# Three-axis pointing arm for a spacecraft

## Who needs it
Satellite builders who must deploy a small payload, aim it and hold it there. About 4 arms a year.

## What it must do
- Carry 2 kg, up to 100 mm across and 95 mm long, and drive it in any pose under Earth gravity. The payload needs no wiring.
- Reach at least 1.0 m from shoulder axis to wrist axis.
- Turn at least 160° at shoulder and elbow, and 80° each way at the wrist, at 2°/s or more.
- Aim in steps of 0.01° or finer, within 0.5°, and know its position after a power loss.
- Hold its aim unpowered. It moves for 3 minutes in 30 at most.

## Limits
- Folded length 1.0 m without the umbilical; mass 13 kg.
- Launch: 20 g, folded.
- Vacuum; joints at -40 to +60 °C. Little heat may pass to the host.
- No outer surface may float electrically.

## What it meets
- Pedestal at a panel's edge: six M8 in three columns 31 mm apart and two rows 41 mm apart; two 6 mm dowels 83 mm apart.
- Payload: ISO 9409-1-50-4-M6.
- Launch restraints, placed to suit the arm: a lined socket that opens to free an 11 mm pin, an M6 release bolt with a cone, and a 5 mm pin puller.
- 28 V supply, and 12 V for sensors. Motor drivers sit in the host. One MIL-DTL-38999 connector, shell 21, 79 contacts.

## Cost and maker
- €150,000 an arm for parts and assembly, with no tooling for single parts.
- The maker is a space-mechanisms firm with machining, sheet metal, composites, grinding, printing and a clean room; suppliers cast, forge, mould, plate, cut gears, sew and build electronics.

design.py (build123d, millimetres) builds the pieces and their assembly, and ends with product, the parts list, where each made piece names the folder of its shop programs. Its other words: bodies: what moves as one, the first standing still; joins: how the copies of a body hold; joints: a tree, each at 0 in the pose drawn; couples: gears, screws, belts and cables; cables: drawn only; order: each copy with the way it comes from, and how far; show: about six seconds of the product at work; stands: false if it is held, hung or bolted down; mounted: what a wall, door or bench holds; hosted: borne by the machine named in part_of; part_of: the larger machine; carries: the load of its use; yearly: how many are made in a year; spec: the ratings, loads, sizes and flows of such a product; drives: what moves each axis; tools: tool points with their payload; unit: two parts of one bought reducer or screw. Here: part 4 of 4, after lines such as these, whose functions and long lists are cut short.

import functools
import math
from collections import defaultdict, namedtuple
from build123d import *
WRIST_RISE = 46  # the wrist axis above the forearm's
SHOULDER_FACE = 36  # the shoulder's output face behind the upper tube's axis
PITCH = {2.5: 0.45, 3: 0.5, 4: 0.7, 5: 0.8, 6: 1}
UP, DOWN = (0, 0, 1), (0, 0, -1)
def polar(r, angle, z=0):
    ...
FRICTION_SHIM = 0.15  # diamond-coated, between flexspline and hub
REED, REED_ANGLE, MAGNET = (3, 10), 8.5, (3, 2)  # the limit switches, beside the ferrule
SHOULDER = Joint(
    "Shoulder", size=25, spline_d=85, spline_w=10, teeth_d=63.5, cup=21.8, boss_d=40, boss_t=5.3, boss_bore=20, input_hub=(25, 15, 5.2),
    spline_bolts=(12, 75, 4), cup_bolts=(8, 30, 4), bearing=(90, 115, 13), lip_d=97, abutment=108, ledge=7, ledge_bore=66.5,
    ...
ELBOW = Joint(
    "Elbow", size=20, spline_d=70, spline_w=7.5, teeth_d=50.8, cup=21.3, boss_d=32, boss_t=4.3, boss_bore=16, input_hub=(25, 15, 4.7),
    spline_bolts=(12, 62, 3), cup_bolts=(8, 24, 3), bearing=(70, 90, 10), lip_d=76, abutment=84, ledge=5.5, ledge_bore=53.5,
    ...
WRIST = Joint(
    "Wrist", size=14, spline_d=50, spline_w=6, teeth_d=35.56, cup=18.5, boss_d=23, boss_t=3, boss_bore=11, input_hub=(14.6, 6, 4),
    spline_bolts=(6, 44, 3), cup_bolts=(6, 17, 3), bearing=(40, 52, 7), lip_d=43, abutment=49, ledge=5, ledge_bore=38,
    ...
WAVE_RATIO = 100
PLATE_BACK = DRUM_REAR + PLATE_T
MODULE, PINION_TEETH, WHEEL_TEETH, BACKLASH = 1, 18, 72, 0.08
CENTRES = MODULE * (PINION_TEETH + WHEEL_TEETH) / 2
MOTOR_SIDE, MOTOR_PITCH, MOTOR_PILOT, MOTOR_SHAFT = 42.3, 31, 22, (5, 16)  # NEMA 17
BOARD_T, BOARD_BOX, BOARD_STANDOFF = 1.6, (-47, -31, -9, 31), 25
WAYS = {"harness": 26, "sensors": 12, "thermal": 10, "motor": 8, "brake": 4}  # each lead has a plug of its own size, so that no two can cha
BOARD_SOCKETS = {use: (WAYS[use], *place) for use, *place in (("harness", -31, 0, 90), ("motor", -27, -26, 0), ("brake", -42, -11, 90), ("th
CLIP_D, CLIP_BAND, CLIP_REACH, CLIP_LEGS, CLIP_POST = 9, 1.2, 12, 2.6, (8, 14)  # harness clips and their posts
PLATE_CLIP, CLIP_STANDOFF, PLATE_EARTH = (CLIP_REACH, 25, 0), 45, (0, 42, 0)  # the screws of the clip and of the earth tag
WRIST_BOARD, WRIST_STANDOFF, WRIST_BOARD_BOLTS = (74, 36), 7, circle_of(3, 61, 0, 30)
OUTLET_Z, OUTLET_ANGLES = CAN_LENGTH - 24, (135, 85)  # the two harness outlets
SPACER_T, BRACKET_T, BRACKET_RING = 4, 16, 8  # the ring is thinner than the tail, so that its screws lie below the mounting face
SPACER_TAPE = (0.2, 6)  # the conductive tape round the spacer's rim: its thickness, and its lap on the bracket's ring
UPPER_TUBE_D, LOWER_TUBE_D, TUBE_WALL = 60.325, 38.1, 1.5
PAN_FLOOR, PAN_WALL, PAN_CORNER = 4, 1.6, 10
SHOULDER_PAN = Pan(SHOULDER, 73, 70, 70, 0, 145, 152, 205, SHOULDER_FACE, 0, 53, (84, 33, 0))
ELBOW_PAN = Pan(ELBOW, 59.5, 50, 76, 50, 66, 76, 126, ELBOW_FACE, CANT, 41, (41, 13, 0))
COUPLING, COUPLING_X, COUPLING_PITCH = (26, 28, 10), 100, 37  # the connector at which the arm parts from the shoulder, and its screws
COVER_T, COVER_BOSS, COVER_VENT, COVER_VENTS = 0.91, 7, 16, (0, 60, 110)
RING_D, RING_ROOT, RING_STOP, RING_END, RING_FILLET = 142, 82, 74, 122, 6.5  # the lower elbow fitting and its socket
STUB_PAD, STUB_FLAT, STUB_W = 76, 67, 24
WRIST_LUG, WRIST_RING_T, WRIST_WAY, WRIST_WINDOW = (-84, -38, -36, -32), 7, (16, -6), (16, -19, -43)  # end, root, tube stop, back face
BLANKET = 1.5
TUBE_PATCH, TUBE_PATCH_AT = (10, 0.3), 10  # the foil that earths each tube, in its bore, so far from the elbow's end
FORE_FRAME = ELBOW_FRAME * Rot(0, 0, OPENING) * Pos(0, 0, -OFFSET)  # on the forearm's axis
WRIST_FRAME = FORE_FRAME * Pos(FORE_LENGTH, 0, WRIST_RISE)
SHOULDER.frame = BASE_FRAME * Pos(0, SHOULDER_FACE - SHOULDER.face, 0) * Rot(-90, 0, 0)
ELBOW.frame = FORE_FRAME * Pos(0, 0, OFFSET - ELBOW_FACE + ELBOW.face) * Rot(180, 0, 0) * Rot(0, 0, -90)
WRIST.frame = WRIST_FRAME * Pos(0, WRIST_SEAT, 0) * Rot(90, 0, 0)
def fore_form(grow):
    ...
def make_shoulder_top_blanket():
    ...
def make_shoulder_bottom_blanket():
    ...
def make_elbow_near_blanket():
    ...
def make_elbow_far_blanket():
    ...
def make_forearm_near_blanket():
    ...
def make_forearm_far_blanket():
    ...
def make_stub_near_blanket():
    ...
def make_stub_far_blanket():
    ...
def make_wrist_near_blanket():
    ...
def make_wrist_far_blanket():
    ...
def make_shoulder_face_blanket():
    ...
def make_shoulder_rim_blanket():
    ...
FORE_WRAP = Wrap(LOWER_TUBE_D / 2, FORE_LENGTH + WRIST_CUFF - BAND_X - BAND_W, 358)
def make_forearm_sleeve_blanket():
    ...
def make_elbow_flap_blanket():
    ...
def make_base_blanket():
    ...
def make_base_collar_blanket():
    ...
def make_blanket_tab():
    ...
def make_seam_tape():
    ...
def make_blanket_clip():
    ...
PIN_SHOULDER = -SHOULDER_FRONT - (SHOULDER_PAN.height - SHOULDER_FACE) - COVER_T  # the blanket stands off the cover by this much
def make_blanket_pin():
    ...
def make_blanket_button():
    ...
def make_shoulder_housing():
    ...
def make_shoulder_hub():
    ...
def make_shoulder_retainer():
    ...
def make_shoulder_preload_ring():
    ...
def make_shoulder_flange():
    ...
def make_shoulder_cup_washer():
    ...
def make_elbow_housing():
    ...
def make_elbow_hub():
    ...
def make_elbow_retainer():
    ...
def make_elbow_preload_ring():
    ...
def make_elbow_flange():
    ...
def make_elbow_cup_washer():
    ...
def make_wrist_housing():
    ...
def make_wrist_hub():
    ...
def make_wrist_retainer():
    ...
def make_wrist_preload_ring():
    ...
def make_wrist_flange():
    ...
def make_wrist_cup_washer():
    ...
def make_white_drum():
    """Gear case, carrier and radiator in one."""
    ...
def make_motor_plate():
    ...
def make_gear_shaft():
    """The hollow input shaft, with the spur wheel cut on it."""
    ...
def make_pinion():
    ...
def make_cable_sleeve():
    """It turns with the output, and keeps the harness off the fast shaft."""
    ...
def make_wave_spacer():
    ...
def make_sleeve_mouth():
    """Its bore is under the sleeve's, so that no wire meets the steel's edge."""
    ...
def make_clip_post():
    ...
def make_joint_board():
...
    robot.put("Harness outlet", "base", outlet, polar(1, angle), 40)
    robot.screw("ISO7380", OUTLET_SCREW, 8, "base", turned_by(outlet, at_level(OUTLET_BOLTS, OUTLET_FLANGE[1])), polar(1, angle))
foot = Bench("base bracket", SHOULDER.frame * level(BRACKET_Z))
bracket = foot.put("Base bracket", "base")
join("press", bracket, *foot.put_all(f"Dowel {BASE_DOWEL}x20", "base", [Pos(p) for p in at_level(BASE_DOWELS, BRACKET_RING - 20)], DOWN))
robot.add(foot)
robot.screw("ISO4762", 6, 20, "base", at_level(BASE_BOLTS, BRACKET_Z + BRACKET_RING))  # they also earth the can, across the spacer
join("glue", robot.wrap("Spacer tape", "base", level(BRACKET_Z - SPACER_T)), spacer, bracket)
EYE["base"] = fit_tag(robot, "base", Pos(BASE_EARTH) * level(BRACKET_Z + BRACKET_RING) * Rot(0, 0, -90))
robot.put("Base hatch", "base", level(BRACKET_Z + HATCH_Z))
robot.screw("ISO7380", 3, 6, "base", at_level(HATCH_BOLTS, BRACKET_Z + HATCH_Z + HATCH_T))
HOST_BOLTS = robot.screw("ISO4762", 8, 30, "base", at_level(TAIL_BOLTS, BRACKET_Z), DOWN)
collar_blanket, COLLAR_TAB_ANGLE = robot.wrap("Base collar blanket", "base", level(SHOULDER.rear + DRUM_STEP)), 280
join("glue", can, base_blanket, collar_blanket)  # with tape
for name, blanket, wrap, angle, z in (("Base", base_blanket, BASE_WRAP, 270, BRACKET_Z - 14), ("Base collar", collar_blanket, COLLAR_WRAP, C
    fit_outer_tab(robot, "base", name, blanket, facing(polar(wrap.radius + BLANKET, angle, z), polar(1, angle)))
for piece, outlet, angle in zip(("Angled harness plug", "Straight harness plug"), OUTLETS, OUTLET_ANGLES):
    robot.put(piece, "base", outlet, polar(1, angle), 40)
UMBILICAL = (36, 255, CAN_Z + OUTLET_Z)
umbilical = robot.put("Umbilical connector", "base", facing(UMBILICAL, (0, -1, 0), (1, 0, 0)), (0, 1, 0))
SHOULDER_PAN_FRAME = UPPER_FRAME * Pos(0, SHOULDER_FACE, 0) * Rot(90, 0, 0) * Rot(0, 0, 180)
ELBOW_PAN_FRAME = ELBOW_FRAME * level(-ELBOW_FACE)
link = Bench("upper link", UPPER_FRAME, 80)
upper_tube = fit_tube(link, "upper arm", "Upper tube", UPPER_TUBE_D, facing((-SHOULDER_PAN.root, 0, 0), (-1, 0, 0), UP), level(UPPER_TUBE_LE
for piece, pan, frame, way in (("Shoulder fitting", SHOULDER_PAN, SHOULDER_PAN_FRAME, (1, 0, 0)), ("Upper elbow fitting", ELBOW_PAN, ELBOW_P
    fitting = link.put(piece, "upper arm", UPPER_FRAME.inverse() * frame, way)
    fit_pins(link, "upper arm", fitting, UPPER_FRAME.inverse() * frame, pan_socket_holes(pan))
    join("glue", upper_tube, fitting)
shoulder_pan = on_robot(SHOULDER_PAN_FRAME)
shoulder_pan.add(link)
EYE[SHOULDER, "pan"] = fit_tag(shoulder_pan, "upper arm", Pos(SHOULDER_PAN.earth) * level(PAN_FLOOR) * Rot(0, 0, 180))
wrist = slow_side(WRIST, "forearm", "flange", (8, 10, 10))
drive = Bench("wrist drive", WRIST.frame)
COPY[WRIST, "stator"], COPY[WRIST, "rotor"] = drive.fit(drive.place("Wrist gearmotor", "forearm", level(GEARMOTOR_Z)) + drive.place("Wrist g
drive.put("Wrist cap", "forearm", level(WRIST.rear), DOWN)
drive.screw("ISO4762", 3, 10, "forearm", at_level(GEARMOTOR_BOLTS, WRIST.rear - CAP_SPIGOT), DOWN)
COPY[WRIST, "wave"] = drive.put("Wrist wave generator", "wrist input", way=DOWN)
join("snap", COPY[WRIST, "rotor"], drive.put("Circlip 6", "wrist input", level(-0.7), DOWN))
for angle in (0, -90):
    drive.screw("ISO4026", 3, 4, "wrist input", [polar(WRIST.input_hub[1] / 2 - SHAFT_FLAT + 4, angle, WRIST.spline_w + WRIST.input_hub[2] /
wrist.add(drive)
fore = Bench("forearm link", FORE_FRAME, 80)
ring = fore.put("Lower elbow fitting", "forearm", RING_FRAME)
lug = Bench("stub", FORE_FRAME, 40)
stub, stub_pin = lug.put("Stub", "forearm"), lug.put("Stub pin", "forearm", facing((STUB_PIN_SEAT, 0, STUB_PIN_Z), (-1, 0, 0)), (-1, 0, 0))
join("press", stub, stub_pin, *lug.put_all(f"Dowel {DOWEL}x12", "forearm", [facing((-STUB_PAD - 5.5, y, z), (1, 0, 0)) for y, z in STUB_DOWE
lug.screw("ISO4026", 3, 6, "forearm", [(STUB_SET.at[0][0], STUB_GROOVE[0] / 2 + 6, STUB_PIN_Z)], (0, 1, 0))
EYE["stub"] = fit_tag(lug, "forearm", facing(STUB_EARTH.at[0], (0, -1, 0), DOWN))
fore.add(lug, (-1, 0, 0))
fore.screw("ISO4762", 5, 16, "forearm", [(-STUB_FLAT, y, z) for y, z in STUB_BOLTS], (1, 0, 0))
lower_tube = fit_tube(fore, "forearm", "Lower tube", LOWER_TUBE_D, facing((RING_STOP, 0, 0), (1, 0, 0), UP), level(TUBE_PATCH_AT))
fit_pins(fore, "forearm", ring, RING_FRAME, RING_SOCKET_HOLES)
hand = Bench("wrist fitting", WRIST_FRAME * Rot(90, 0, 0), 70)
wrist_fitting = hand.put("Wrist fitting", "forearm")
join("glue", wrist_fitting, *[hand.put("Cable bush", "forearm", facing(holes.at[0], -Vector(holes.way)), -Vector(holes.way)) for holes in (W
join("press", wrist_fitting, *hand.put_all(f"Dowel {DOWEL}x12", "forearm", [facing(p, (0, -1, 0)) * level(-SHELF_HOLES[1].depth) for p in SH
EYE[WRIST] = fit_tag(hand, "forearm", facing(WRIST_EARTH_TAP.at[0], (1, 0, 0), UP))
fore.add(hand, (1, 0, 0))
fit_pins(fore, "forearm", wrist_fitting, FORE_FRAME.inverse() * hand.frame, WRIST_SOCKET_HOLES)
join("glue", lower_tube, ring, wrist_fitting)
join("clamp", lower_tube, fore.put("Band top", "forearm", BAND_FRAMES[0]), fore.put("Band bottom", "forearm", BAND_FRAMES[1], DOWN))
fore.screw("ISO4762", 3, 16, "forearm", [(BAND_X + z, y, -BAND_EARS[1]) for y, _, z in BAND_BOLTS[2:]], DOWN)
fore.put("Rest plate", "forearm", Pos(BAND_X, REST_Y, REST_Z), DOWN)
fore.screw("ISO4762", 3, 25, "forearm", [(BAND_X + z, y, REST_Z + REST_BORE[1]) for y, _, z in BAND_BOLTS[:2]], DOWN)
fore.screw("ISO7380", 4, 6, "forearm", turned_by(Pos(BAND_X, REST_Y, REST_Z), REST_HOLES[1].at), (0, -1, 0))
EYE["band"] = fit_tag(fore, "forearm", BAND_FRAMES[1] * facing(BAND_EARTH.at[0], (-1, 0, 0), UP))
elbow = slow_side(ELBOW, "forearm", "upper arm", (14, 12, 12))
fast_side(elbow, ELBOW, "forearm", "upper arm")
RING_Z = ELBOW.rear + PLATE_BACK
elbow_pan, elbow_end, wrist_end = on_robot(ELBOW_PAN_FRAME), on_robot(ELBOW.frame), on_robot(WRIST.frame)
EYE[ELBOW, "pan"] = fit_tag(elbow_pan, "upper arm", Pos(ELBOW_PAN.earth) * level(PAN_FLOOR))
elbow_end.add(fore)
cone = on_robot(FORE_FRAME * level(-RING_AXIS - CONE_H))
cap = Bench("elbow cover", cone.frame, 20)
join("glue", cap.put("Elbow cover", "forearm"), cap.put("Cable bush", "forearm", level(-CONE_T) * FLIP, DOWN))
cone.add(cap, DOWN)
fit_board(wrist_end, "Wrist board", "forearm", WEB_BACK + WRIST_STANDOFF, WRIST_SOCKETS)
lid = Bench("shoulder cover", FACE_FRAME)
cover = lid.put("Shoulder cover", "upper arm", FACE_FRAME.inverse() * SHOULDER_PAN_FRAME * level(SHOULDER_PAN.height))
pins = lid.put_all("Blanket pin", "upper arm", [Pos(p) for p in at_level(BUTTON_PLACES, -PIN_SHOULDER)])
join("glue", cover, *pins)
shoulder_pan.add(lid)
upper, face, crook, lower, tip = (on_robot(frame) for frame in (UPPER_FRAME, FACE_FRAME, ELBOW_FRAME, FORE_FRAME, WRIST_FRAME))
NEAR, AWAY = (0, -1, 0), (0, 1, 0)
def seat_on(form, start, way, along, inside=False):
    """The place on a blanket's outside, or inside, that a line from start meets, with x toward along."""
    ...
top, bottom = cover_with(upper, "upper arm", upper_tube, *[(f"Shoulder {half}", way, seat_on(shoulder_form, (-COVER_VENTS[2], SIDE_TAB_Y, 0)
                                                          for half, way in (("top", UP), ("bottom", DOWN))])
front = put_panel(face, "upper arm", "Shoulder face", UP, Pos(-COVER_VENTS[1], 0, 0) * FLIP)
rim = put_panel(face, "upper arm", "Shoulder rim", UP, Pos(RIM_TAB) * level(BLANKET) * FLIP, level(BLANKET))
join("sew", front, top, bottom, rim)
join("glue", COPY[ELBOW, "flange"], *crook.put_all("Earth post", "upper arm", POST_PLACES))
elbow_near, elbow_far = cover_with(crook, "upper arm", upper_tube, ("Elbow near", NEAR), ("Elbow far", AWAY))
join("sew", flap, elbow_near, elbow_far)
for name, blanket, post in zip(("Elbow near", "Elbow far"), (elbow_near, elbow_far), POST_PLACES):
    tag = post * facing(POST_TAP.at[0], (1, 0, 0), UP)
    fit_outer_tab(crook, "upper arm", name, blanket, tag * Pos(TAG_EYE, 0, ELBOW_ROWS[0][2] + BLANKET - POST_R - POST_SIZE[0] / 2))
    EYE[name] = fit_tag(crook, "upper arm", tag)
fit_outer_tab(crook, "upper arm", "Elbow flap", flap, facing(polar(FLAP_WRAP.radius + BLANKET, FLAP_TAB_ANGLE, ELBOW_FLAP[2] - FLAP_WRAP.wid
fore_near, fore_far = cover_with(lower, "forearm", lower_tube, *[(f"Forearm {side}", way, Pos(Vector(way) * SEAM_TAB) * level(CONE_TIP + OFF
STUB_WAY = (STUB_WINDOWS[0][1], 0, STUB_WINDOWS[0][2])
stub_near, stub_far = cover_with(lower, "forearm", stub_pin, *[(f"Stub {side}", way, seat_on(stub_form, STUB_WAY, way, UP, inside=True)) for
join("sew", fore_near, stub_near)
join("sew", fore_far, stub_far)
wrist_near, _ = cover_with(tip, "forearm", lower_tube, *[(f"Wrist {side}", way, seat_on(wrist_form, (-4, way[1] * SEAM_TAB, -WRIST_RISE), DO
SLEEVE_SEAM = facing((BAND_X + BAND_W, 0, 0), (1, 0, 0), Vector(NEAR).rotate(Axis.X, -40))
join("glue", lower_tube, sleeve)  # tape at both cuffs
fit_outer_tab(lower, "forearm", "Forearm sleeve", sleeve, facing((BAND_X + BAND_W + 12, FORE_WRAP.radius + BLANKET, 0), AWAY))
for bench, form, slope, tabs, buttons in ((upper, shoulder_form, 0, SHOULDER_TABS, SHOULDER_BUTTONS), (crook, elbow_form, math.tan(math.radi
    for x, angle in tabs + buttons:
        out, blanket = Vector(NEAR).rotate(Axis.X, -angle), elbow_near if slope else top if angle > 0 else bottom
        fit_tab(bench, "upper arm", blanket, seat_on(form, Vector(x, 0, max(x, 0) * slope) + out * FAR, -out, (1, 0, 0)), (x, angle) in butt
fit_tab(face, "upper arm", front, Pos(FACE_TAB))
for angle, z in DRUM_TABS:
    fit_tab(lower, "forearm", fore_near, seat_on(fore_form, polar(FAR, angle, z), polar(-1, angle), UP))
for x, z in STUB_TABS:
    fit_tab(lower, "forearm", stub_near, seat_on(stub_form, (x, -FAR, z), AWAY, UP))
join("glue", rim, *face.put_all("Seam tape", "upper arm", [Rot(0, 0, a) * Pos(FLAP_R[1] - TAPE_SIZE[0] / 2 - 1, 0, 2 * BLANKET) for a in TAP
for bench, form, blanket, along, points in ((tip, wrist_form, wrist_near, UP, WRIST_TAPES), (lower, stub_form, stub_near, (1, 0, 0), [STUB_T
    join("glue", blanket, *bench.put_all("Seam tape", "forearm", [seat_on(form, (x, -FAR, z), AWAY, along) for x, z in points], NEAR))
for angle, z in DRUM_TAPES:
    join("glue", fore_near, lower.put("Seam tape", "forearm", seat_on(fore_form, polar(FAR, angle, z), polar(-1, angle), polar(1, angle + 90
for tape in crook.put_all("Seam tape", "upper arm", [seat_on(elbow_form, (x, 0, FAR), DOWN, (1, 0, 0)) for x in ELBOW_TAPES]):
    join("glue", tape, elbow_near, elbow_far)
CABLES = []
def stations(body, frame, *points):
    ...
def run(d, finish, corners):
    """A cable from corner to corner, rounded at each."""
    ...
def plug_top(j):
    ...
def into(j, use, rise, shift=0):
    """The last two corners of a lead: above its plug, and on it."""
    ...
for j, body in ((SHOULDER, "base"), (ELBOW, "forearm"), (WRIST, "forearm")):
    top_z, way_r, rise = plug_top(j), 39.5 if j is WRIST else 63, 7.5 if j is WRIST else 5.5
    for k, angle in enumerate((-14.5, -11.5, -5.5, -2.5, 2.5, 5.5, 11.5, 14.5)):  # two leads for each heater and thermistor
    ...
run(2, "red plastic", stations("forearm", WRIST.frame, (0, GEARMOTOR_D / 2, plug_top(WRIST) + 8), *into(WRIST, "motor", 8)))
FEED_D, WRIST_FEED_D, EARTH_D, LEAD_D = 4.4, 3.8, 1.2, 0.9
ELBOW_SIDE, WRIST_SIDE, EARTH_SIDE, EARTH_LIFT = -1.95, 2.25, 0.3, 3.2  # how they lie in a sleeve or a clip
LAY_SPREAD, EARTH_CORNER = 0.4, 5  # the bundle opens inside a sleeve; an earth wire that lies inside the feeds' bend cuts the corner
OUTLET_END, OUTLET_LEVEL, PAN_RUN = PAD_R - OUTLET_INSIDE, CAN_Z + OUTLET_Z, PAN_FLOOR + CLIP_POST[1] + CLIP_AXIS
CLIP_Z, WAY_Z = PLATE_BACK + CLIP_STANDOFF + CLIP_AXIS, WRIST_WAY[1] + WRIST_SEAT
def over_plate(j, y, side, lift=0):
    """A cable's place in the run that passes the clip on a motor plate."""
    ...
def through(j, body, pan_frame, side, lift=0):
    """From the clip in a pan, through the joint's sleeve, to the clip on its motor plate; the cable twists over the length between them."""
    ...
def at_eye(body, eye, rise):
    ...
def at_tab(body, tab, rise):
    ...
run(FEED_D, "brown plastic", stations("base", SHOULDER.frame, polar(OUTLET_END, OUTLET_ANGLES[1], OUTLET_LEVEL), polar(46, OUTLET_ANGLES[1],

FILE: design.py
for d, side in ((FEED_D, ELBOW_SIDE), (WRIST_FEED_D, WRIST_SIDE)):  # the elbow's feed and the wrist's: from the outlet to the coupling, and on from there
    route = stations("base", SHOULDER.frame * Rot(0, 0, OUTLET_ANGLES[0]), (OUTLET_END, 2 * side, OUTLET_LEVEL), (44, 2 * side, OUTLET_LEVEL))
    route += stations("base", SHOULDER.frame, over_plate(SHOULDER, 46, side)) + through(SHOULDER, "base", SHOULDER_PAN_FRAME, side)[::-1]
    run(d, "brown plastic", route + stations("upper arm", SHOULDER_PAN_FRAME, (COUPLING_X - COUPLING[0] / 2, side, PAN_RUN)))
    route = stations("upper arm", SHOULDER_PAN_FRAME, (COUPLING_X + COUPLING[0] / 2, side, PAN_RUN), (COUPLING_X + 24, side, PAN_RUN), (SHOULDER_PAN.root, 3 * side, SHOULDER_FACE))
    route += stations("upper arm", ELBOW_PAN_FRAME, (ELBOW_PAN.root + 10, side, 36), (ELBOW_PAN.clip_x + 12, side, PAN_RUN)) + through(ELBOW, "forearm", ELBOW_PAN_FRAME, side)
    turn_z = ELBOW.rear + CLIP_Z
    if side < 0:
        route += stations("forearm", ELBOW.frame, over_plate(ELBOW, 44, side), (BOARD_SOCKETS["harness"][1], 44, turn_z - 2), *into(ELBOW, "harness", turn_z - 0.5 - plug_top(ELBOW)))
    else:
        route += stations("forearm", ELBOW.frame, over_plate(ELBOW, 42, side), (side, 52, RING_Z + RING_AXIS + 2), (side, RING_END, RING_Z + RING_AXIS + 2))
        route += stations("forearm", WRIST.frame, (WRIST_LUG[0], -WRIST_RISE + 2, WAY_Z), (*WRIST_WINDOW[1:], WAY_Z), (*WRIST_WINDOW[1:], plug_top(WRIST) + 11.8), *into(WRIST, "harness", 11.8))
    run(d, "brown plastic", route)

# The earth wire, 20 AWG, goes from tag to tag across both large joints and all four bonded sockets; the feeds' screens end on the same tags.
for j, body, pan, frame in ((SHOULDER, "base", SHOULDER_PAN, SHOULDER_PAN_FRAME), (ELBOW, "forearm", ELBOW_PAN, ELBOW_PAN_FRAME)):
    route = at_eye("upper arm", EYE[j, "pan"], PAN_RUN + EARTH_LIFT - PAN_FLOOR + 4) + stations("upper arm", frame, (pan.clip_x + 11, EARTH_SIDE, PAN_RUN + EARTH_LIFT))
    route += through(j, body, frame, EARTH_SIDE, EARTH_LIFT)
    if j is SHOULDER:
        bend = over_plate(j, EARTH_LIFT, EARTH_SIDE, EARTH_LIFT)
        route[-1:] = stations(body, j.frame, bend - Vector(0, 0, EARTH_CORNER), bend + Vector(0, EARTH_CORNER, 0))
    past_clip = over_plate(j, 34, EARTH_SIDE, EARTH_LIFT)
    run(EARTH_D, "green plastic", route + stations(body, j.frame, past_clip) + at_eye(body, EYE[j], past_clip.Z - j.rear - PLATE_BACK)[::-1])
run(EARTH_D, "green plastic", at_eye("upper arm", EYE[SHOULDER, "pan"], 32) + stations("upper arm", SHOULDER_PAN_FRAME, (SHOULDER_PAN.pocket_x, 14, SHOULDER_FACE))
    + stations("upper arm", ELBOW_PAN_FRAME, (ELBOW_PAN.root + 10, 13, 36)) + at_eye("upper arm", EYE[ELBOW, "pan"], 22)[::-1])
run(EARTH_D, "green plastic", at_eye("forearm", EYE[ELBOW], RING_AXIS - 2) + stations("forearm", ELBOW.frame, (7, RING_END, RING_Z + RING_AXIS - 2))
    + stations("forearm", WRIST.frame, (WRIST_LUG[0], -WRIST_RISE + 4, WAY_Z - 3.5), (WRIST_LUG[3] + 6.5, -WRIST_RISE + 4, WAY_Z - 3.5)) + at_eye("forearm", EYE[WRIST], 5)[::-1])

# Each of the sixteen blankets has a lead of its own from the nearest tag to its earth tab, which is riveted through all its layers. So has each tube, to the foil in its bore.
UNDER_FACE, BESIDE_PAN = SHOULDER_PAN.height + COVER_T + PIN_SHOULDER / 2, 50  # the leads pass the cover's vents, and lie between cover and blanket
PAN_EYE = EYE[SHOULDER, "pan"]


def through_vent(x, y):
    return stations("upper arm", SHOULDER_PAN_FRAME, (x, y, SHOULDER_PAN.height - 8), (x, y, UNDER_FACE))


def round_pan(side):
    x = COVER_VENTS[2]
    return through_vent(x, 3 * side) + stations("upper arm", SHOULDER_PAN_FRAME, (x, side * BESIDE_PAN, UNDER_FACE))


EARTH_LEADS = {  # the tag's eye and the lead's rise from it, its corners, and its fall onto the tab
    "Base": ("base", EYE["base"] * FLIP, 6, [], 4),
    "Base collar": ("base", EYE["base"] * FLIP, 4, stations("base", SHOULDER.frame, *[polar(r, COLLAR_TAB_ANGLE, z) for r, z in ((73, BRACKET_Z - 20), (73, CAN_Z + 30), (86, CAN_Z + 12))]), 4),
    "Shoulder face": ("upper arm", PAN_EYE, 45, [], 14),
    "Shoulder top": ("upper arm", PAN_EYE, 42, round_pan(-1), 8),
    "Shoulder bottom": ("upper arm", PAN_EYE, 39, round_pan(1), 8),
    "Shoulder rim": ("upper arm", PAN_EYE, 36, through_vent(COVER_VENTS[0], 0), 4),
    "Upper tube": ("upper arm", EYE[ELBOW, "pan"], 34, [], 14),
    "Elbow near": ("upper arm", EYE["Elbow near"], 0, [], 0),
    "Elbow far": ("upper arm", EYE["Elbow far"], 0, [], 0),
    "Elbow flap": ("upper arm", EYE["Elbow far"], 4, [], 4),
    "Forearm near": ("forearm", EYE[ELBOW], 16, stations("forearm", ELBOW.frame, (22, 30, 80), (18, 12, 97)), 11),
    "Forearm far": ("forearm", EYE[ELBOW], 14, stations("forearm", ELBOW.frame, (24, 30, 80), (21, 9, 98)), 9),
    "Lower tube": ("forearm", EYE[ELBOW], 12, [], 8),
    "Stub near": ("forearm", EYE["stub"], 3.4, [], 3.4),
    "Stub far": ("forearm", EYE["stub"], 3.4, stations("forearm", FORE_FRAME * Pos(STUB_WAY), (0, -STUB_W / 2 - 3.7, 2)), 6),
    "Forearm sleeve": ("forearm", EYE["band"], 3.4, [], 13),
    "Wrist near": ("forearm", EYE[WRIST], 4, stations("forearm", WRIST_FRAME, (-24, 15, -38), (-12, 11, -50)), 8),
    "Wrist far": ("forearm", EYE[WRIST], 4, stations("forearm", WRIST_FRAME, (-25, 17, -38), (-12, 14, -51)), 6),
}
for name, (body, eye, rise, corners, fall) in EARTH_LEADS.items():
    run(LEAD_D, "tinned copper", at_eye(body, eye, rise)[: 2 if rise else 1] + corners + at_tab(body, TAB[name], fall)[0 if fall else 1 :])

# The cords that lace the forearm's blankets, before the band and beyond it, are of metal-clad aramid
LACE_D, LACE_PITCH, LACE_START = 0.8, 10, 150
run(LACE_D, "tinned copper", stations("forearm", FORE_FRAME * SLEEVE_SEAM, *[polar(FORE_WRAP.radius + BLANKET + 0.6, 8 * (-1) ** k, 6 + k * LACE_PITCH) for k in range(13)]))
STITCHES = [(LACE_START + k * LACE_PITCH, Vector(NEAR).rotate(Axis.X, -40 - 8 * (-1) ** k)) for k in range(12)]
run(LACE_D, "tinned copper", [("forearm", Vector(spot(FORE_FRAME * seat_on(fore_form, (x, 0, 0), out, (1, 0, 0)), (0, 0, 0.7)))) for x, out in STITCHES])

# The two bundles from the outlets to the umbilical connector, wrapped in carbon-filled tape that ends on the outlets' metal. On each: piece, the leg and the distance along it at which it begins
LABEL_LENGTHS, WRAP_LENGTH = {15: 50, 11: 40}, 14
DRESSED = {"Label sleeve": "wound", "Lacing tie": "tied", "Tape wrap": "wound"}
BUNDLES = [
    (15, turned_by(OUTLETS[0], [(s, 0, ANGLED_AXIS) for s in (ANGLED_REACH, 86)]) + [(UMBILICAL[0] - 6.5, y, OUTLET_LEVEL) for y in (238, UMBILICAL[1])],
     [("Label sleeve", 0, 1), ("Lacing tie", 1, 20), ("Lacing tie", 1, 63)]),
    (11, turned_by(OUTLETS[1], [(0, 0, STRAIGHT_REACH + s) for s in (0, 10)]) + [(UMBILICAL[0] + 8.5, y, OUTLET_LEVEL) for y in (216, UMBILICAL[1])],
     [("Lacing tie", 1, 38), ("Label sleeve", 1, 55), ("Tape wrap", 2, 12), ("Lacing tie", 2, 29)]),
]
for d, corners, dressing in BUNDLES:
    run(d, "black plastic", stations("base", SHOULDER.frame, *corners))
    for piece, leg, distance in dressing:
        way = (Vector(corners[leg + 1]) - Vector(corners[leg])).normalized()
        robot.steps.append({"put": robot.place(f"{piece} {d}", "base", facing(Vector(corners[leg]) + way * distance, way, DOWN)), "in_place": DRESSED[piece]})


def copies(piece, shape):
    return [place * shape for place in PLACES[piece]]


if __name__ == "__main__":
    assembly = Compound(children=[
        *copies("Shoulder housing", make_shoulder_housing()),  # Shoulder housing
        *copies("Shoulder heater", make_heater(SHOULDER)),  # Shoulder heater
        *copies("Shoulder thermistor", make_thermistor(SHOULDER)),  # Shoulder thermistor
        *copies("Shoulder hub", make_shoulder_hub()),  # Shoulder hub
        *copies("Shoulder bearing outer ring", make_bearing_ring(SHOULDER, outer=True)),  # Shoulder bearing outer ring
        *copies("Shoulder bearing balls", make_bearing_balls(SHOULDER)),  # Shoulder bearing balls
        *copies("Shoulder bearing inner ring", make_bearing_ring(SHOULDER, outer=False)),  # Shoulder bearing inner ring
        *copies("Shoulder retainer", make_shoulder_retainer()),  # Shoulder retainer
        *copies("Shoulder encoder stator", make_encoder_stator(SHOULDER)),  # Shoulder encoder stator
        *copies("Shoulder encoder rotor", make_encoder_rotor(SHOULDER)),  # Shoulder encoder rotor
        *copies("Shoulder preload ring", make_shoulder_preload_ring()),  # Shoulder preload ring
        *copies("Shoulder flange", make_shoulder_flange()),  # Shoulder flange
        *copies("Shoulder stop pin", make_stop_pin(SHOULDER)),  # Shoulder stop pin
        *copies("Shoulder friction shim", make_friction_shim(SHOULDER)),  # Shoulder friction shim
        *copies("Shoulder flexspline", make_flexspline(SHOULDER)),  # Shoulder flexspline
        *copies("Shoulder cup washer", make_shoulder_cup_washer()),  # Shoulder cup washer
        *copies("Cable sleeve", make_cable_sleeve()),  # Cable sleeve
        *copies("Shoulder circular spline", make_circular_spline(SHOULDER)),  # Shoulder circular spline
        *copies("White drum", make_white_drum()),  # White drum
        *copies("Input bearing outer ring", make_input_bearing_ring(outer=True)),  # Input bearing outer ring
        *copies("Input bearing inner ring", make_input_bearing_ring(outer=False)),  # Input bearing inner ring
        *copies("Gear shaft", make_gear_shaft()),  # Gear shaft
        *copies("Sleeve mouth", make_sleeve_mouth()),  # Sleeve mouth
        *copies("Shoulder wave generator", make_wave_generator(SHOULDER)),  # Shoulder wave generator
        *copies("Shoulder Oldham ring", make_oldham_ring(SHOULDER)),  # Shoulder Oldham ring
        *copies("Shoulder Oldham hub", make_oldham_hub(SHOULDER)),  # Shoulder Oldham hub
        *copies("Circlip 15", make_circlip(14.3, 1, 3.6, 2.2, 1.7, 3.3)),  # Circlip 15
        *copies("End shim", make_end_shim()),  # End shim
        *copies("Shoulder motor end caps", make_motor_caps(SHOULDER)),  # Shoulder motor end caps
        *copies("Shoulder motor stator", make_motor_stator(SHOULDER)),  # Shoulder motor stator
        *copies("Shoulder motor shaft", make_motor_shaft()),  # Shoulder motor shaft
        *copies("Pinion", make_pinion()),  # Pinion
        *copies("Motor plate", make_motor_plate()),  # Motor plate
        *copies("Brake magnet", make_brake_magnet()),  # Brake magnet
        *copies("Brake armature", make_brake_armature()),  # Brake armature
        *copies("Standoff 25", make_standoff(BOARD_STANDOFF)),  # Standoff 25
        *copies("Standoff 45", make_standoff(CLIP_STANDOFF)),  # Standoff 45
        *copies("Joint board", make_joint_board()),  # Joint board
        *copies("Socket 26 way", make_socket(26, plug=False)),  # Socket 26 way
        *copies("Socket 12 way", make_socket(12, plug=False)),  # Socket 12 way
        *copies("Socket 10 way", make_socket(10, plug=False)),  # Socket 10 way
        *copies("Socket 8 way", make_socket(8, plug=False)),  # Socket 8 way
        *copies("Socket 4 way", make_socket(4, plug=False)),  # Socket 4 way
        *copies("Plug 26 way", make_socket(26, plug=True)),  # Plug 26 way
        *copies("Plug 12 way", make_socket(12, plug=True)),  # Plug 12 way
        *copies("Plug 10 way", make_socket(10, plug=True)),  # Plug 10 way
        *copies("Plug 8 way", make_socket(8, plug=True)),  # Plug 8 way
        *copies("Plug 4 way", make_socket(4, plug=True)),  # Plug 4 way
        *copies("Limit switch", rod(*REED)),  # Limit switch
        *copies("Limit magnet", rod(*MAGNET)),  # Limit magnet
        *copies("Base can", make_base_can()),  # Base can
        *copies("Harness outlet", make_outlet()),  # Harness outlet
        *copies("Thermal spacer", make_thermal_spacer()),  # Thermal spacer
        *copies("Spacer tape", make_spacer_tape()),  # Spacer tape
        *copies("Base bracket", make_base_bracket()),  # Base bracket
        *copies("Harness clip", make_harness_clip()),  # Harness clip
        *copies("Base hatch", make_base_hatch()),  # Base hatch
        *copies("Base blanket", make_base_blanket()),  # Base blanket
        *copies("Base collar blanket", make_base_collar_blanket()),  # Base collar blanket
        *copies("Earth tab", make_earth_tab()),  # Earth tab
        *copies("Angled harness plug", make_outlet_plug(angled=True)),  # Angled harness plug
        *copies("Straight harness plug", make_outlet_plug(angled=False)),  # Straight harness plug
        *copies("Umbilical connector", make_umbilical()),  # Umbilical connector
        *copies("Upper tube", make_upper_tube()),  # Upper tube
        *copies("Upper tube earth patch", make_tube_patch(UPPER_TUBE_D)),  # Upper tube earth patch
        *copies("Shoulder fitting", make_shoulder_fitting()),  # Shoulder fitting
        *copies("Upper elbow fitting", make_upper_elbow_fitting()),  # Upper elbow fitting
        *copies("Wrist housing", make_wrist_housing()),  # Wrist housing
        *copies("Wrist heater", make_heater(WRIST)),  # Wrist heater
        *copies("Wrist thermistor", make_thermistor(WRIST)),  # Wrist thermistor
        *copies("Wrist hub", make_wrist_hub()),  # Wrist hub
        *copies("Wrist bearing outer ring", make_bearing_ring(WRIST, outer=True)),  # Wrist bearing outer ring
        *copies("Wrist bearing balls", make_bearing_balls(WRIST)),  # Wrist bearing balls
        *copies("Wrist bearing inner ring", make_bearing_ring(WRIST, outer=False)),  # Wrist bearing inner ring
        *copies("Wrist retainer", make_wrist_retainer()),  # Wrist retainer
        *copies("Wrist encoder stator", make_encoder_stator(WRIST)),  # Wrist encoder stator
        *copies("Wrist encoder rotor", make_encoder_rotor(WRIST)),  # Wrist encoder rotor
        *copies("Wrist preload ring", make_wrist_preload_ring()),  # Wrist preload ring
        *copies("Wrist flange", make_wrist_flange()),  # Wrist flange
        *copies("Wrist stop pin", make_stop_pin(WRIST)),  # Wrist stop pin
        *copies("Earthing contact", make_earthing_contact()),  # Earthing contact
        *copies("Wrist friction shim", make_friction_shim(WRIST)),  # Wrist friction shim
        *copies("Wrist flexspline", make_flexspline(WRIST)),  # Wrist flexspline
        *copies("Wrist cup washer", make_wrist_cup_washer()),  # Wrist cup washer
        *copies("Wrist circular spline", make_circular_spline(WRIST)),  # Wrist circular spline
        *copies("Wrist gearmotor", make_gearmotor_case()),  # Wrist gearmotor
        *copies("Wrist gearmotor shaft", make_gearmotor_shaft()),  # Wrist gearmotor shaft
        *copies("Wrist cap", make_wrist_cap()),  # Wrist cap
        *copies("Wrist wave generator", make_wave_generator(WRIST)),  # Wrist wave generator
        *copies("Circlip 6", make_circlip(5.7, 0.7, 2.7, 1.3, 1.2, 1)),  # Circlip 6
        *copies("Lower elbow fitting", make_lower_elbow_fitting()),  # Lower elbow fitting
        *copies("Stub", make_stub()),  # Stub
        *copies("Stub pin", make_stub_pin()),  # Stub pin
        *copies("Lower tube", make_lower_tube()),  # Lower tube
        *copies("Lower tube earth patch", make_tube_patch(LOWER_TUBE_D)),  # Lower tube earth patch
        *copies("Wrist fitting", make_wrist_fitting()),  # Wrist fitting
        *copies("Cable bush", make_cable_bush()),  # Cable bush
        *copies("Band top", make_band_top()),  # Band top
        *copies("Band bottom", make_band_bottom()),  # Band bottom
        *copies("Rest plate", make_rest_plate()),  # Rest plate
        *copies("Hold-down foot", make_hold_down_foot()),  # Hold-down foot
        *copies("Elbow housing", make_elbow_housing()),  # Elbow housing
        *copies("Elbow heater", make_heater(ELBOW)),  # Elbow heater
        *copies("Elbow thermistor", make_thermistor(ELBOW)),  # Elbow thermistor
        *copies("Elbow hub", make_elbow_hub()),  # Elbow hub
        *copies("Elbow bearing outer ring", make_bearing_ring(ELBOW, outer=True)),  # Elbow bearing outer ring
        *copies("Elbow bearing balls", make_bearing_balls(ELBOW)),  # Elbow bearing balls
        *copies("Elbow bearing inner ring", make_bearing_ring(ELBOW, outer=False)),  # Elbow bearing inner ring
        *copies("Elbow retainer", make_elbow_retainer()),  # Elbow retainer
        *copies("Elbow encoder stator", make_encoder_stator(ELBOW)),  # Elbow encoder stator
        *copies("Elbow encoder rotor", make_encoder_rotor(ELBOW)),  # Elbow encoder rotor
        *copies("Elbow preload ring", make_elbow_preload_ring()),  # Elbow preload ring
        *copies("Elbow flange", make_elbow_flange()),  # Elbow flange
        *copies("Elbow stop pin", make_stop_pin(ELBOW)),  # Elbow stop pin
        *copies("Elbow friction shim", make_friction_shim(ELBOW)),  # Elbow friction shim
        *copies("Elbow flexspline", make_flexspline(ELBOW)),  # Elbow flexspline
        *copies("Elbow cup washer", make_elbow_cup_washer()),  # Elbow cup washer
        *copies("Elbow circular spline", make_circular_spline(ELBOW)),  # Elbow circular spline
        *copies("Elbow wave generator", make_wave_generator(ELBOW)),  # Elbow wave generator
        *copies("Elbow Oldham ring", make_oldham_ring(ELBOW)),  # Elbow Oldham ring
        *copies("Elbow Oldham hub", make_oldham_hub(ELBOW)),  # Elbow Oldham hub
        *copies("Wave spacer", make_wave_spacer()),  # Wave spacer
        *copies("Elbow motor end caps", make_motor_caps(ELBOW)),  # Elbow motor end caps
        *copies("Elbow motor stator", make_motor_stator(ELBOW)),  # Elbow motor stator
        *copies("Elbow motor shaft", make_motor_shaft()),  # Elbow motor shaft
        *copies("Clip post", make_clip_post()),  # Clip post
        *copies("Harness coupling", make_coupling()),  # Harness coupling
        *copies("Elbow cover", make_elbow_cover()),  # Elbow cover
        *copies("Standoff 7", make_standoff(WRIST_STANDOFF)),  # Standoff 7
        *copies("Wrist board", make_wrist_board()),  # Wrist board
        *copies("Wrist cover", make_wrist_cover()),  # Wrist cover
        *copies("Shoulder cover", make_shoulder_cover()),  # Shoulder cover
        *copies("Blanket pin", make_blanket_pin()),  # Blanket pin
        *copies("Shoulder top blanket", make_shoulder_top_blanket()),  # Shoulder top blanket
        *copies("Shoulder bottom blanket", make_shoulder_bottom_blanket()),  # Shoulder bottom blanket
        *copies("Shoulder face blanket", make_shoulder_face_blanket()),  # Shoulder face blanket
        *copies("Shoulder rim blanket", make_shoulder_rim_blanket()),  # Shoulder rim blanket
        *copies("Blanket button", make_blanket_button()),  # Blanket button
        *copies("Button stud", make_button_stud()),  # Button stud
        *copies("Earth post", make_earth_post()),  # Earth post
        *copies("Elbow near blanket", make_elbow_near_blanket()),  # Elbow near blanket
        *copies("Elbow far blanket", make_elbow_far_blanket()),  # Elbow far blanket
        *copies("Elbow flap blanket", make_elbow_flap_blanket()),  # Elbow flap blanket
        *copies("Solder tag", make_solder_tag()),  # Solder tag
        *copies("Washer M3", make_washer()),  # Washer M3
        *copies("Forearm near blanket", make_forearm_near_blanket()),  # Forearm near blanket
        *copies("Forearm far blanket", make_forearm_far_blanket()),  # Forearm far blanket
        *copies("Stub near blanket", make_stub_near_blanket()),  # Stub near blanket
        *copies("Stub far blanket", make_stub_far_blanket()),  # Stub far blanket
        *copies("Wrist near blanket", make_wrist_near_blanket()),  # Wrist near blanket
        *copies("Wrist far blanket", make_wrist_far_blanket()),  # Wrist far blanket
        *copies("Forearm sleeve blanket", make_forearm_sleeve_blanket()),  # Forearm sleeve blanket
        *copies("Blanket tab", make_blanket_tab()),  # Blanket tab
        *copies("Blanket clip", make_blanket_clip()),  # Blanket clip
        *copies("Seam tape", make_seam_tape()),  # Seam tape
        *copies("Label sleeve 15", make_bundle_sleeve(15, LABEL_LENGTHS[15])),  # Label sleeve 15
        *copies("Label sleeve 11", make_bundle_sleeve(11, LABEL_LENGTHS[11])),  # Label sleeve 11
        *copies("Tape wrap 11", make_bundle_sleeve(11, WRAP_LENGTH)),  # Tape wrap 11
        *copies("Lacing tie 15", make_bundle_tie(15)),  # Lacing tie 15
        *copies("Lacing tie 11", make_bundle_tie(11)),  # Lacing tie 11
        *copies("Button screw M2.5x6", make_screw("ISO7380", 2.5, 6)),  # Button screw M2.5x6
        *copies("Button screw M2.5x8", make_screw("ISO7380", 2.5, 8)),  # Button screw M2.5x8
        *copies("Button screw M3x6", make_screw("ISO7380", 3, 6)),  # Button screw M3x6
        *copies("Button screw M4x6", make_screw("ISO7380", 4, 6)),  # Button screw M4x6
        *copies("Button screw M5x16", make_screw("ISO7380", 5, 16)),  # Button screw M5x16
        *copies("Cap screw M3x10", make_screw("ISO4762", 3, 10)),  # Cap screw M3x10
        *copies("Cap screw M3x12", make_screw("ISO4762", 3, 12)),  # Cap screw M3x12
        *copies("Cap screw M3x16", make_screw("ISO4762", 3, 16)),  # Cap screw M3x16
        *copies("Cap screw M3x20", make_screw("ISO4762", 3, 20)),  # Cap screw M3x20
        *copies("Cap screw M3x25", make_screw("ISO4762", 3, 25)),  # Cap screw M3x25
        *copies("Cap screw M3x4", make_screw("ISO4762", 3, 4)),  # Cap screw M3x4
        *copies("Cap screw M3x6", make_screw("ISO4762", 3, 6)),  # Cap screw M3x6
        *copies("Cap screw M3x8", make_screw("ISO4762", 3, 8)),  # Cap screw M3x8
        *copies("Cap screw M4x10", make_screw("ISO4762", 4, 10)),  # Cap screw M4x10
        *copies("Cap screw M4x14", make_screw("ISO4762", 4, 14)),  # Cap screw M4x14
        *copies("Cap screw M4x16", make_screw("ISO4762", 4, 16)),  # Cap screw M4x16
        *copies("Cap screw M4x8", make_screw("ISO4762", 4, 8)),  # Cap screw M4x8
        *copies("Cap screw M5x10", make_screw("ISO4762", 5, 10)),  # Cap screw M5x10
        *copies("Cap screw M5x16", make_screw("ISO4762", 5, 16)),  # Cap screw M5x16
        *copies("Cap screw M6x20", make_screw("ISO4762", 6, 20)),  # Cap screw M6x20
        *copies("Cap screw M8x30", make_screw("ISO4762", 8, 30)),  # Cap screw M8x30
        *copies("Countersunk screw M3x8", make_screw("ISO10642", 3, 8)),  # Countersunk screw M3x8
        *copies("Dowel 3x6", make_dowel(3, 6)),  # Dowel 3x6
        *copies("Dowel 3x8", make_dowel(3, 8)),  # Dowel 3x8
        *copies("Dowel 3x12", make_dowel(3, 12)),  # Dowel 3x12
        *copies("Dowel 4x12", make_dowel(4, 12)),  # Dowel 4x12
        *copies("Dowel 6x20", make_dowel(6, 20)),  # Dowel 6x20
        *copies("Set screw M3x4", make_screw("ISO4026", 3, 4)),  # Set screw M3x4
        *copies("Set screw M3x5", make_screw("ISO4026", 3, 5)),  # Set screw M3x5
        *copies("Set screw M3x6", make_screw("ISO4026", 3, 6)),  # Set screw M3x6
    ])


def made(material, finish, *names):
    return {name: {"folder": name.lower().replace(" ", "_").replace("-", "_"), "material": material, "finish": finish} for name in names}


def bought(name, material, finish, grams, *threads, **more):
    return {"bought": name, "material": material, "finish": finish, "grams": grams, **({"threads": list(threads)} if threads else {}), **more}

def thread(d, start, end, male=False):
    return {"male": male, "d": d, "pitch": PITCH[d], "from": [round(v, 3) for v in start], "to": [round(v, 3) for v in end]}


def tapped(*patterns):
    return [thread(holes.d, p, Vector(p) + Vector(holes.way) * holes.depth) for holes in patterns for p in holes.at]


def each_joint(*parts):
    return [f"{j.name} {part}" for j in (SHOULDER, ELBOW, WRIST) for part in parts]


def joint_parts(j, torque, gear_grams, bearing_grams, watts):
    reducer = f"strain wave reducer, cup component set {j.size}, {WAVE_RATIO} to 1, {torque} N m, Oldham input hub, bore {j.input_hub[1]}, vacuum grease"
    bearing = f"thin section bearing {j.bore} x {j.outer} x {j.width}, angular, vacuum grease"
    encoder = f"absolute inductive ring encoder {j.stator_bore} x {j.encoder_d}, 17 bit, 5 V, vacuum grade"
    set_taps = tapped(*wave_set_holes(j))
    oldham = {} if j is WRIST else {f"{j.name} Oldham hub": bought(reducer, "alloy steel", "bright steel", gear_grams[3], *set_taps),
                                    f"{j.name} Oldham ring": bought(reducer, "bronze", "bronze", gear_grams[4])}
    return {
        **oldham,
        f"{j.name} circular spline": bought(reducer, "cast iron", "grey steel", gear_grams[0]),
        f"{j.name} flexspline": bought(reducer, "alloy steel", "bright steel", gear_grams[1]),
        f"{j.name} wave generator": bought(reducer, "bearing steel", "bright steel", gear_grams[2], *([] if oldham else set_taps)),
        f"{j.name} bearing outer ring": bought(bearing, "bearing steel", "ground steel", round(0.47 * bearing_grams, 1)),
        f"{j.name} bearing inner ring": bought(bearing, "bearing steel", "ground steel", round(0.40 * bearing_grams, 1)),
        f"{j.name} bearing balls": bought(bearing, "steel balls in a brass cage", "brass", round(0.13 * bearing_grams, 1)),
        f"{j.name} friction shim": bought(f"diamond friction shim for cup set {j.size}, {FRICTION_SHIM} thick", "nickel-plated steel", "grey steel", round(j.boss_d**2 / 1600, 1)),
        f"{j.name} stop pin": bought(f"hardened dowel pin {j.stop_pin} m6 x {j.stop_length}, steel, ISO 8734", "hardened steel, 60 HRC", "ground steel", round(0.00617 * j.stop_pin**2 * j.stop_length, 2)),
        f"{j.name} heater": bought(f"polyimide foil heater 28 V {watts} W with thermostat in series, opens at 60 C, self-adhesive", "polyimide", "#b8651b plastic", watts / 4 + 0.6),
        f"{j.name} encoder stator": bought(encoder, "FR4", "green plastic", round(j.encoder_d / 19, 1)),
        f"{j.name} encoder rotor": bought(encoder, "FR4", "green plastic", round(j.encoder_d / 17, 1)),
        f"{j.name} thermistor": bought("surface thermistor, NTC 10 k", "epoxy", "black plastic", 0.2),
    }


def stepper_parts(j, torque, amperes, stator_grams):
    name = f"NEMA stepper motor 17, 42 x {j.motor_length}, D shaft 5 x {MOTOR_SHAFT[1]}, {torque} N m, {amperes} A, vacuum grade"
    return {
        f"{j.name} motor end caps": bought(name, "die-cast aluminium", "aluminium", 53, *tapped(MOTOR_TAPS)),
        f"{j.name} motor stator": bought(name, "laminated steel", "black paint", stator_grams),
        f"{j.name} motor shaft": bought(name, "stainless steel 303", "ground steel", 4),
    }


def standard_name(piece):
    kind, size = piece.rsplit(" ", 1)
    return {"Dowel": "ISO2338", **{prefix: standard for standard, prefix in PREFIX.items()}}.get(kind, "") + f" {size}"


def hinge(name, on, moves, frame, axis=UP, **more):
    return {"name": name, "type": "hinge", "on": on, "moves": moves, "at": spot(frame), "axis": heading(frame, axis), **more}


BRAKE = "permanent magnet power-off brake 46 mm, bore 15, 1.5 N m, SmCo magnets, 18 V 8 W coil for a constant 0.44 A, vacuum grade, -55 to 120 C"
GEARMOTOR = "geared stepper motor 32 mm, planetary 4 to 1, 0.25 N m, 1 A, vacuum grade"
INPUT_BALL_BEARING = "deep groove ball bearing 6803, 17 x 26 x 5, stainless 440C, C3, vacuum grease"
CARBON, TAN = "black plastic", "#b59a6c plastic"  # carbon-filled polyimide, which conducts, as does the adhesive on its tapes; and PPSU

product = {
    "name": "Three-axis spacecraft pointing arm",
    "yearly": 4,
    "pieces": {
        **made("titanium grade 2", "titanium", *each_joint("housing", "hub", "retainer", "preload ring"), "Wrist flange", "Stub pin"),
        **made("stainless steel 303", "stainless steel", *each_joint("cup washer"), "Wave spacer"),
        **made("stainless steel 304", "stainless steel", "Cable sleeve", "Blanket clip"),
        **made("stainless steel 420", "ground steel", "Gear shaft", "Pinion"),
        **made("aluminium 6061-T6", "white paint", "White drum", "Upper tube"),
        **made("aluminium 7075-T6", "white paint", "Shoulder flange", "Elbow flange", "Earth post"),
        **made("aluminium 7075-T6", "aluminium", "Base bracket", "Shoulder fitting", "Upper elbow fitting", "Lower elbow fitting", "Wrist fitting", "Stub", "Rest plate", "Hold-down foot"),
        **made("aluminium 6061-T6", "aluminium", "Base can", "Motor plate", "Wrist cap", "Wrist cover", "Elbow cover", "Lower tube", "Clip post", "Blanket pin", "Blanket button"),
        **made("aluminium 6061-T6", "#c8801e aluminium", "Band top", "Band bottom"),
        **made("aluminium 5052-H32", "aluminium", "Shoulder cover", "Base hatch"),
        **made("phenolic laminate", "#7a5a2e plastic", "Thermal spacer"),
        **made("PPSU", TAN, "Cable bush", "Sleeve mouth"),
        **made("FR4", "green", "Joint board", "Wrist board"),
        **made("fabric", "gold", *[piece for piece in PLACES if piece.endswith(" blanket")]),
        **made("fabric", CARBON, "Blanket tab", "Seam tape"),
        **joint_parts(SHOULDER, 67, (210, 84, 100, 21, 5), 280, 10),
        **joint_parts(ELBOW, 40, (130, 56, 61, 18, 5), 140, 8),
        **joint_parts(WRIST, 7.8, (45, 18, 27), 33, 4),
        **stepper_parts(SHOULDER, 0.55, 2, 313),
        **stepper_parts(ELBOW, 0.42, 1.7, 223),
        "Wrist gearmotor": bought(GEARMOTOR, "steel", "black paint", 150, *tapped(GEARMOTOR_TAPS)),
        "Wrist gearmotor shaft": bought(GEARMOTOR, "steel", "ground steel", 7),
        "Brake magnet": bought(BRAKE, "steel", "blackened steel", 125, *tapped(BRAKE_TAPS)),
        "Brake armature": bought(BRAKE, "steel", "bright steel", 45, *tapped(ARMATURE_SET)),
        "Input bearing outer ring": bought(INPUT_BALL_BEARING, "bearing steel, stainless", "ground steel", 5),
        "Input bearing inner ring": bought(INPUT_BALL_BEARING, "bearing steel, stainless", "ground steel", 2.5),
        "End shim": bought("bearing shim 22 x 25.8, set of 0.1 to 0.3 thick", "stainless steel", "bright steel", 0.23),
        "Circlip 15": bought("shaft circlip DIN 471 15 x 1, groove 14.3 x 1.1", "spring steel", "blackened steel", 0.718, flexible=True),
        "Circlip 6": bought("shaft circlip DIN 471 6 x 0.7, groove 5.7 x 0.8", "spring steel", "blackened steel", 0.12, flexible=True),
        "Limit switch": bought("reed switch, potted, 3 x 10, normally closed, opens at 1 to 2 mT, 30 V 0.1 A", "glass in epoxy", "black plastic", 0.2),
        "Limit magnet": {"bought": "MAGNET 3x2"},
        **{f"Standoff {n}": bought(f"male-female hexagon standoff M3 x {n} + {STUD}, 5.5 across flats, aluminium", "aluminium", "aluminium", round(0.072 * n, 2),
                                   thread(3, (0, 0, -STUD_NECK), (0, 0, -STUD), male=True), thread(3, (0, 0, n), (0, 0, max(n - STUD, 1.5)))) for n in (BOARD_STANDOFF, CLIP_STANDOFF, WRIST_STANDOFF)},
        "Earthing contact": bought("spring-loaded contact pin 2.5 x 13.5, 1 mm stroke, 1 N", "brass, gilt", "gold", 0.4),
        "Earth tab": bought("earthing tab for thermal blankets, 8 mm, with its rivet", "copper, tinned", "tinned", 0.15),
        **{f"{link} tube earth patch": bought(f"earthing foil {TUBE_PATCH[0]} x {TUBE_PATCH[0]} with solder spot, laid in a bore of {d - 2 * TUBE_WALL:.0f}", "copper, tinned", "tinned", 0.27)
           for link, d in (("Upper", UPPER_TUBE_D), ("Lower", LOWER_TUBE_D))},
        "Button stud": bought("blanket stud 2.5, head 5", "stainless steel", "stainless steel", 0.22),
        "Solder tag": bought("solder tag M3, straight", "brass, tinned", "tinned", 0.105),
        "Washer M3": {"bought": "ISO7089 M3"},
        **{f"{half} {ways} way": bought(f"latching connector pair, 2 mm pitch, {ways} ways, 3 A", "PPS with gilt contacts", "black plastic", round(0.06 * ways + 0.2, 1))
           for half in ("Socket", "Plug") for ways in WAYS.values()},
        "Harness clip": bought(f"P-clip {CLIP_D} mm, 10 wide, M3, PEEK", "PEEK", "black plastic", 0.9, flexible=True),
        "Harness coupling": bought("Micro-D connector pair MIL-DTL-83513, 51 contacts, 3 A", "aluminium", "nickel", 14),
        "Harness outlet": bought("miniature round panel receptacle, square flange 28, 55 contacts, 5 A", "aluminium", "nickel", 16),
        "Angled harness plug": bought("miniature round cable plug, angled, 55 contacts, wrapped in carbon-filled polyimide tape", "aluminium", CARBON, 28),
        "Straight harness plug": bought("miniature round cable plug, straight, 55 contacts, wrapped in carbon-filled polyimide tape", "aluminium", CARBON, 21),
        "Umbilical connector": bought("round connector pair MIL-DTL-38999, shell 21, 79 contacts", "aluminium", "nickel", 100),
        **{f"Label sleeve {d}": bought(f"carbon-filled polyimide tape label {d} x {length}, laser-engraved, conductive adhesive, wound on", "polyimide", CARBON, round(0.0018 * (d + 0.6) * length, 1), flexible=True) for d, length in LABEL_LENGTHS.items()},
        **{f"Lacing tie {d}": bought(f"lacing cord, metal-clad aramid, knotted round a bundle of {d}", "aramid cord", "tinned", 0.1) for d in LABEL_LENGTHS},
        "Tape wrap 11": bought(f"carbon-filled polyimide tape {WRAP_LENGTH} wide, wound on", "polyimide", CARBON, 0.2),
        "Spacer tape": bought(f"carbon-filled polyimide tape {SPACER_T + SPACER_TAPE[1]} wide, conductive adhesive, wound on", "polyimide", CARBON, 0.9),
        # Cap screws are of class 12.9, plated, and in aluminium are tightened as class 8.8. Every screw is locked with a vacuum-grade compound.
        **{piece: {"bought": standard_name(piece), "finish": "stainless steel" if piece.startswith("Button") else "bright steel"} for piece in PLACES if " screw " in piece},
        **{piece: {"bought": standard_name(piece), "finish": "ground steel"} for piece in PLACES if piece.startswith("Dowel")},
        "Cap screw M3x4": {"bought": "ISO4762 M3x4", "finish": "blackened steel"},
        "Cap screw M8x30": {"bought": "ISO4762 M8x30", "finish": "bright steel", "hosted": True},
    },
    "bodies": dict(BODIES),
    "joins": JOINS,
    "joints": [  # the ranges are the controller's; the limit switches and then the hard stops lie beyond them
        hinge("shoulder", "base", "upper arm", SHOULDER.frame, range=list(SHOULDER.range)),
        hinge("elbow", "upper arm", "forearm", ELBOW.frame, DOWN, range=list(ELBOW.range)),
        hinge("wrist", "forearm", "flange", WRIST.frame, range=list(WRIST.range)),
        *[hinge(f"{j.name.lower()} input", on, f"{j.name.lower()} input", j.frame) for j, on in ((SHOULDER, "base"), (ELBOW, "forearm"), (WRIST, "forearm"))],
        *[hinge(f"{j.name.lower()} rotor", on, f"{j.name.lower()} rotor", j.frame * Pos(CENTRES, 0, 0)) for j, on in ((SHOULDER, "base"), (ELBOW, "forearm"))],
    ],
    "couples": [
        *[{"follows": f"{j.name.lower()} input", "drive": j.name.lower(), "ratio": -WAVE_RATIO, "between": [COPY[j, "wave"], COPY[j, "flexspline"]], "unit": True} for j in (SHOULDER, ELBOW, WRIST)],
        *[{"follows": f"{j.name.lower()} rotor", "drive": f"{j.name.lower()} input", "ratio": -WHEEL_TEETH / PINION_TEETH, "between": [COPY[j, "pinion"], COPY[j, "wheel"]]} for j in (SHOULDER, ELBOW)],
    ],
    "drives": [  # 400 to 1 in all. Unpowered, the wrist holds 3 N m by detent and friction: its payload's weight at 150 mm off the axis
        {"joint": j.name.lower(), "by": [COPY[j, "stator"], COPY[j, "rotor"]], "rated": rated, "peak": peak, "speed": speed, "brake": j is not WRIST}
        for j, rated, peak, speed in ((SHOULDER, 67, 145, 2.4), (ELBOW, 40, 82, 5.4), (WRIST, 7.8, 17, 4.2))
    ],
    "tools": [{"on": COPY[WRIST, "flange"], "at": spot(WRIST.frame, (0, 0, WRIST.face)), "payload_kg": 2}],
    # The drivers are in the spacecraft, and all rails come through the umbilical connector. Each output has its own latching current limiter there:
    #   28 V, motors: a two-phase chopper for each, with a limiter in each phase, behind the chopper; feed, joint's board, red lead
    #     Shoulder 2 A a phase, limiter 2.5 A; elbow 1.7 A, limiter 2.2 A; both on wires for 2.8 A and two 3 A contacts. Wrist 1 A, limiter 1.25 A, on a wire for 1.4 A and one contact.
    #   28 V, brakes of shoulder and elbow: a switching current regulator for each, 0.44 A within 2 %; limiter 0.6 A, on wire for 0.7 A; diode on the board; feed, board, blue lead
    #     The coil's field cancels the magnets' at any temperature: it takes 13.6 V at -40 deg C, 17.8 V at 20 and 24.8 V at 120, and the feed 1 V more.
    #   28 V, heaters: two circuits a joint, 0.36 A at most, each switched by its own thermistor; limiter 0.6 A, on wire for 0.7 A; feed, board, white leads.
    #     An open thermistor switches its heater off, and each heater's thermostat opens at 60 deg C whatever the controller does.
    #   12 V, sensors: 0.13 A a joint; limiter 0.3 A; a 5 V regulator on each board for the encoder and its RS-422 driver; black leads
    #   The limit switches need no supply on the arm: each is closed to the sensor rail's return, and an open one stops that way of travel.
    #   The ground stop button opens the motor and brake rails, so that the brakes close; the heaters stay on.
    # Duty: the arm is aimed and then rests unpowered. A joint runs for 3 minutes in 30 at most, and its driver reads the winding's temperature by its resistance.
    # The thick bundle carries the elbow's and the wrist's feeds (46 wires), the thin one the shoulder's (26); each has a chassis wire as well.
    "cables": CABLES,
    "order": robot.steps,
    "show": [
        {"move": {"shoulder": 45, "elbow": 70}, "seconds": 1.6},
        {"move": {"shoulder": 95, "elbow": 110, "wrist": 70}, "seconds": 1.6},
        {"move": {"shoulder": 70, "wrist": -60}, "seconds": 1.3},
        {"move": {"shoulder": 0, "elbow": 0, "wrist": 0}, "seconds": 1.8},
    ],
    "carries": [{"on": [COPY[WRIST, "flange"]], "newtons": 20}],
    "stands": False,
    "mounted": [bracket, umbilical, *HOST_BOLTS],
    "part_of": "spacecraft",
    "spec": {
        "grams": 10000,
        "volts": 28,
        "hot": {f"{heater}-{n}": 40 for heater in each_joint("heater") for n in (1, 2)},  # they only keep the grease warm
        "mates": [[COPY[WRIST, "flange"], "PCD 50"]],
    },
}
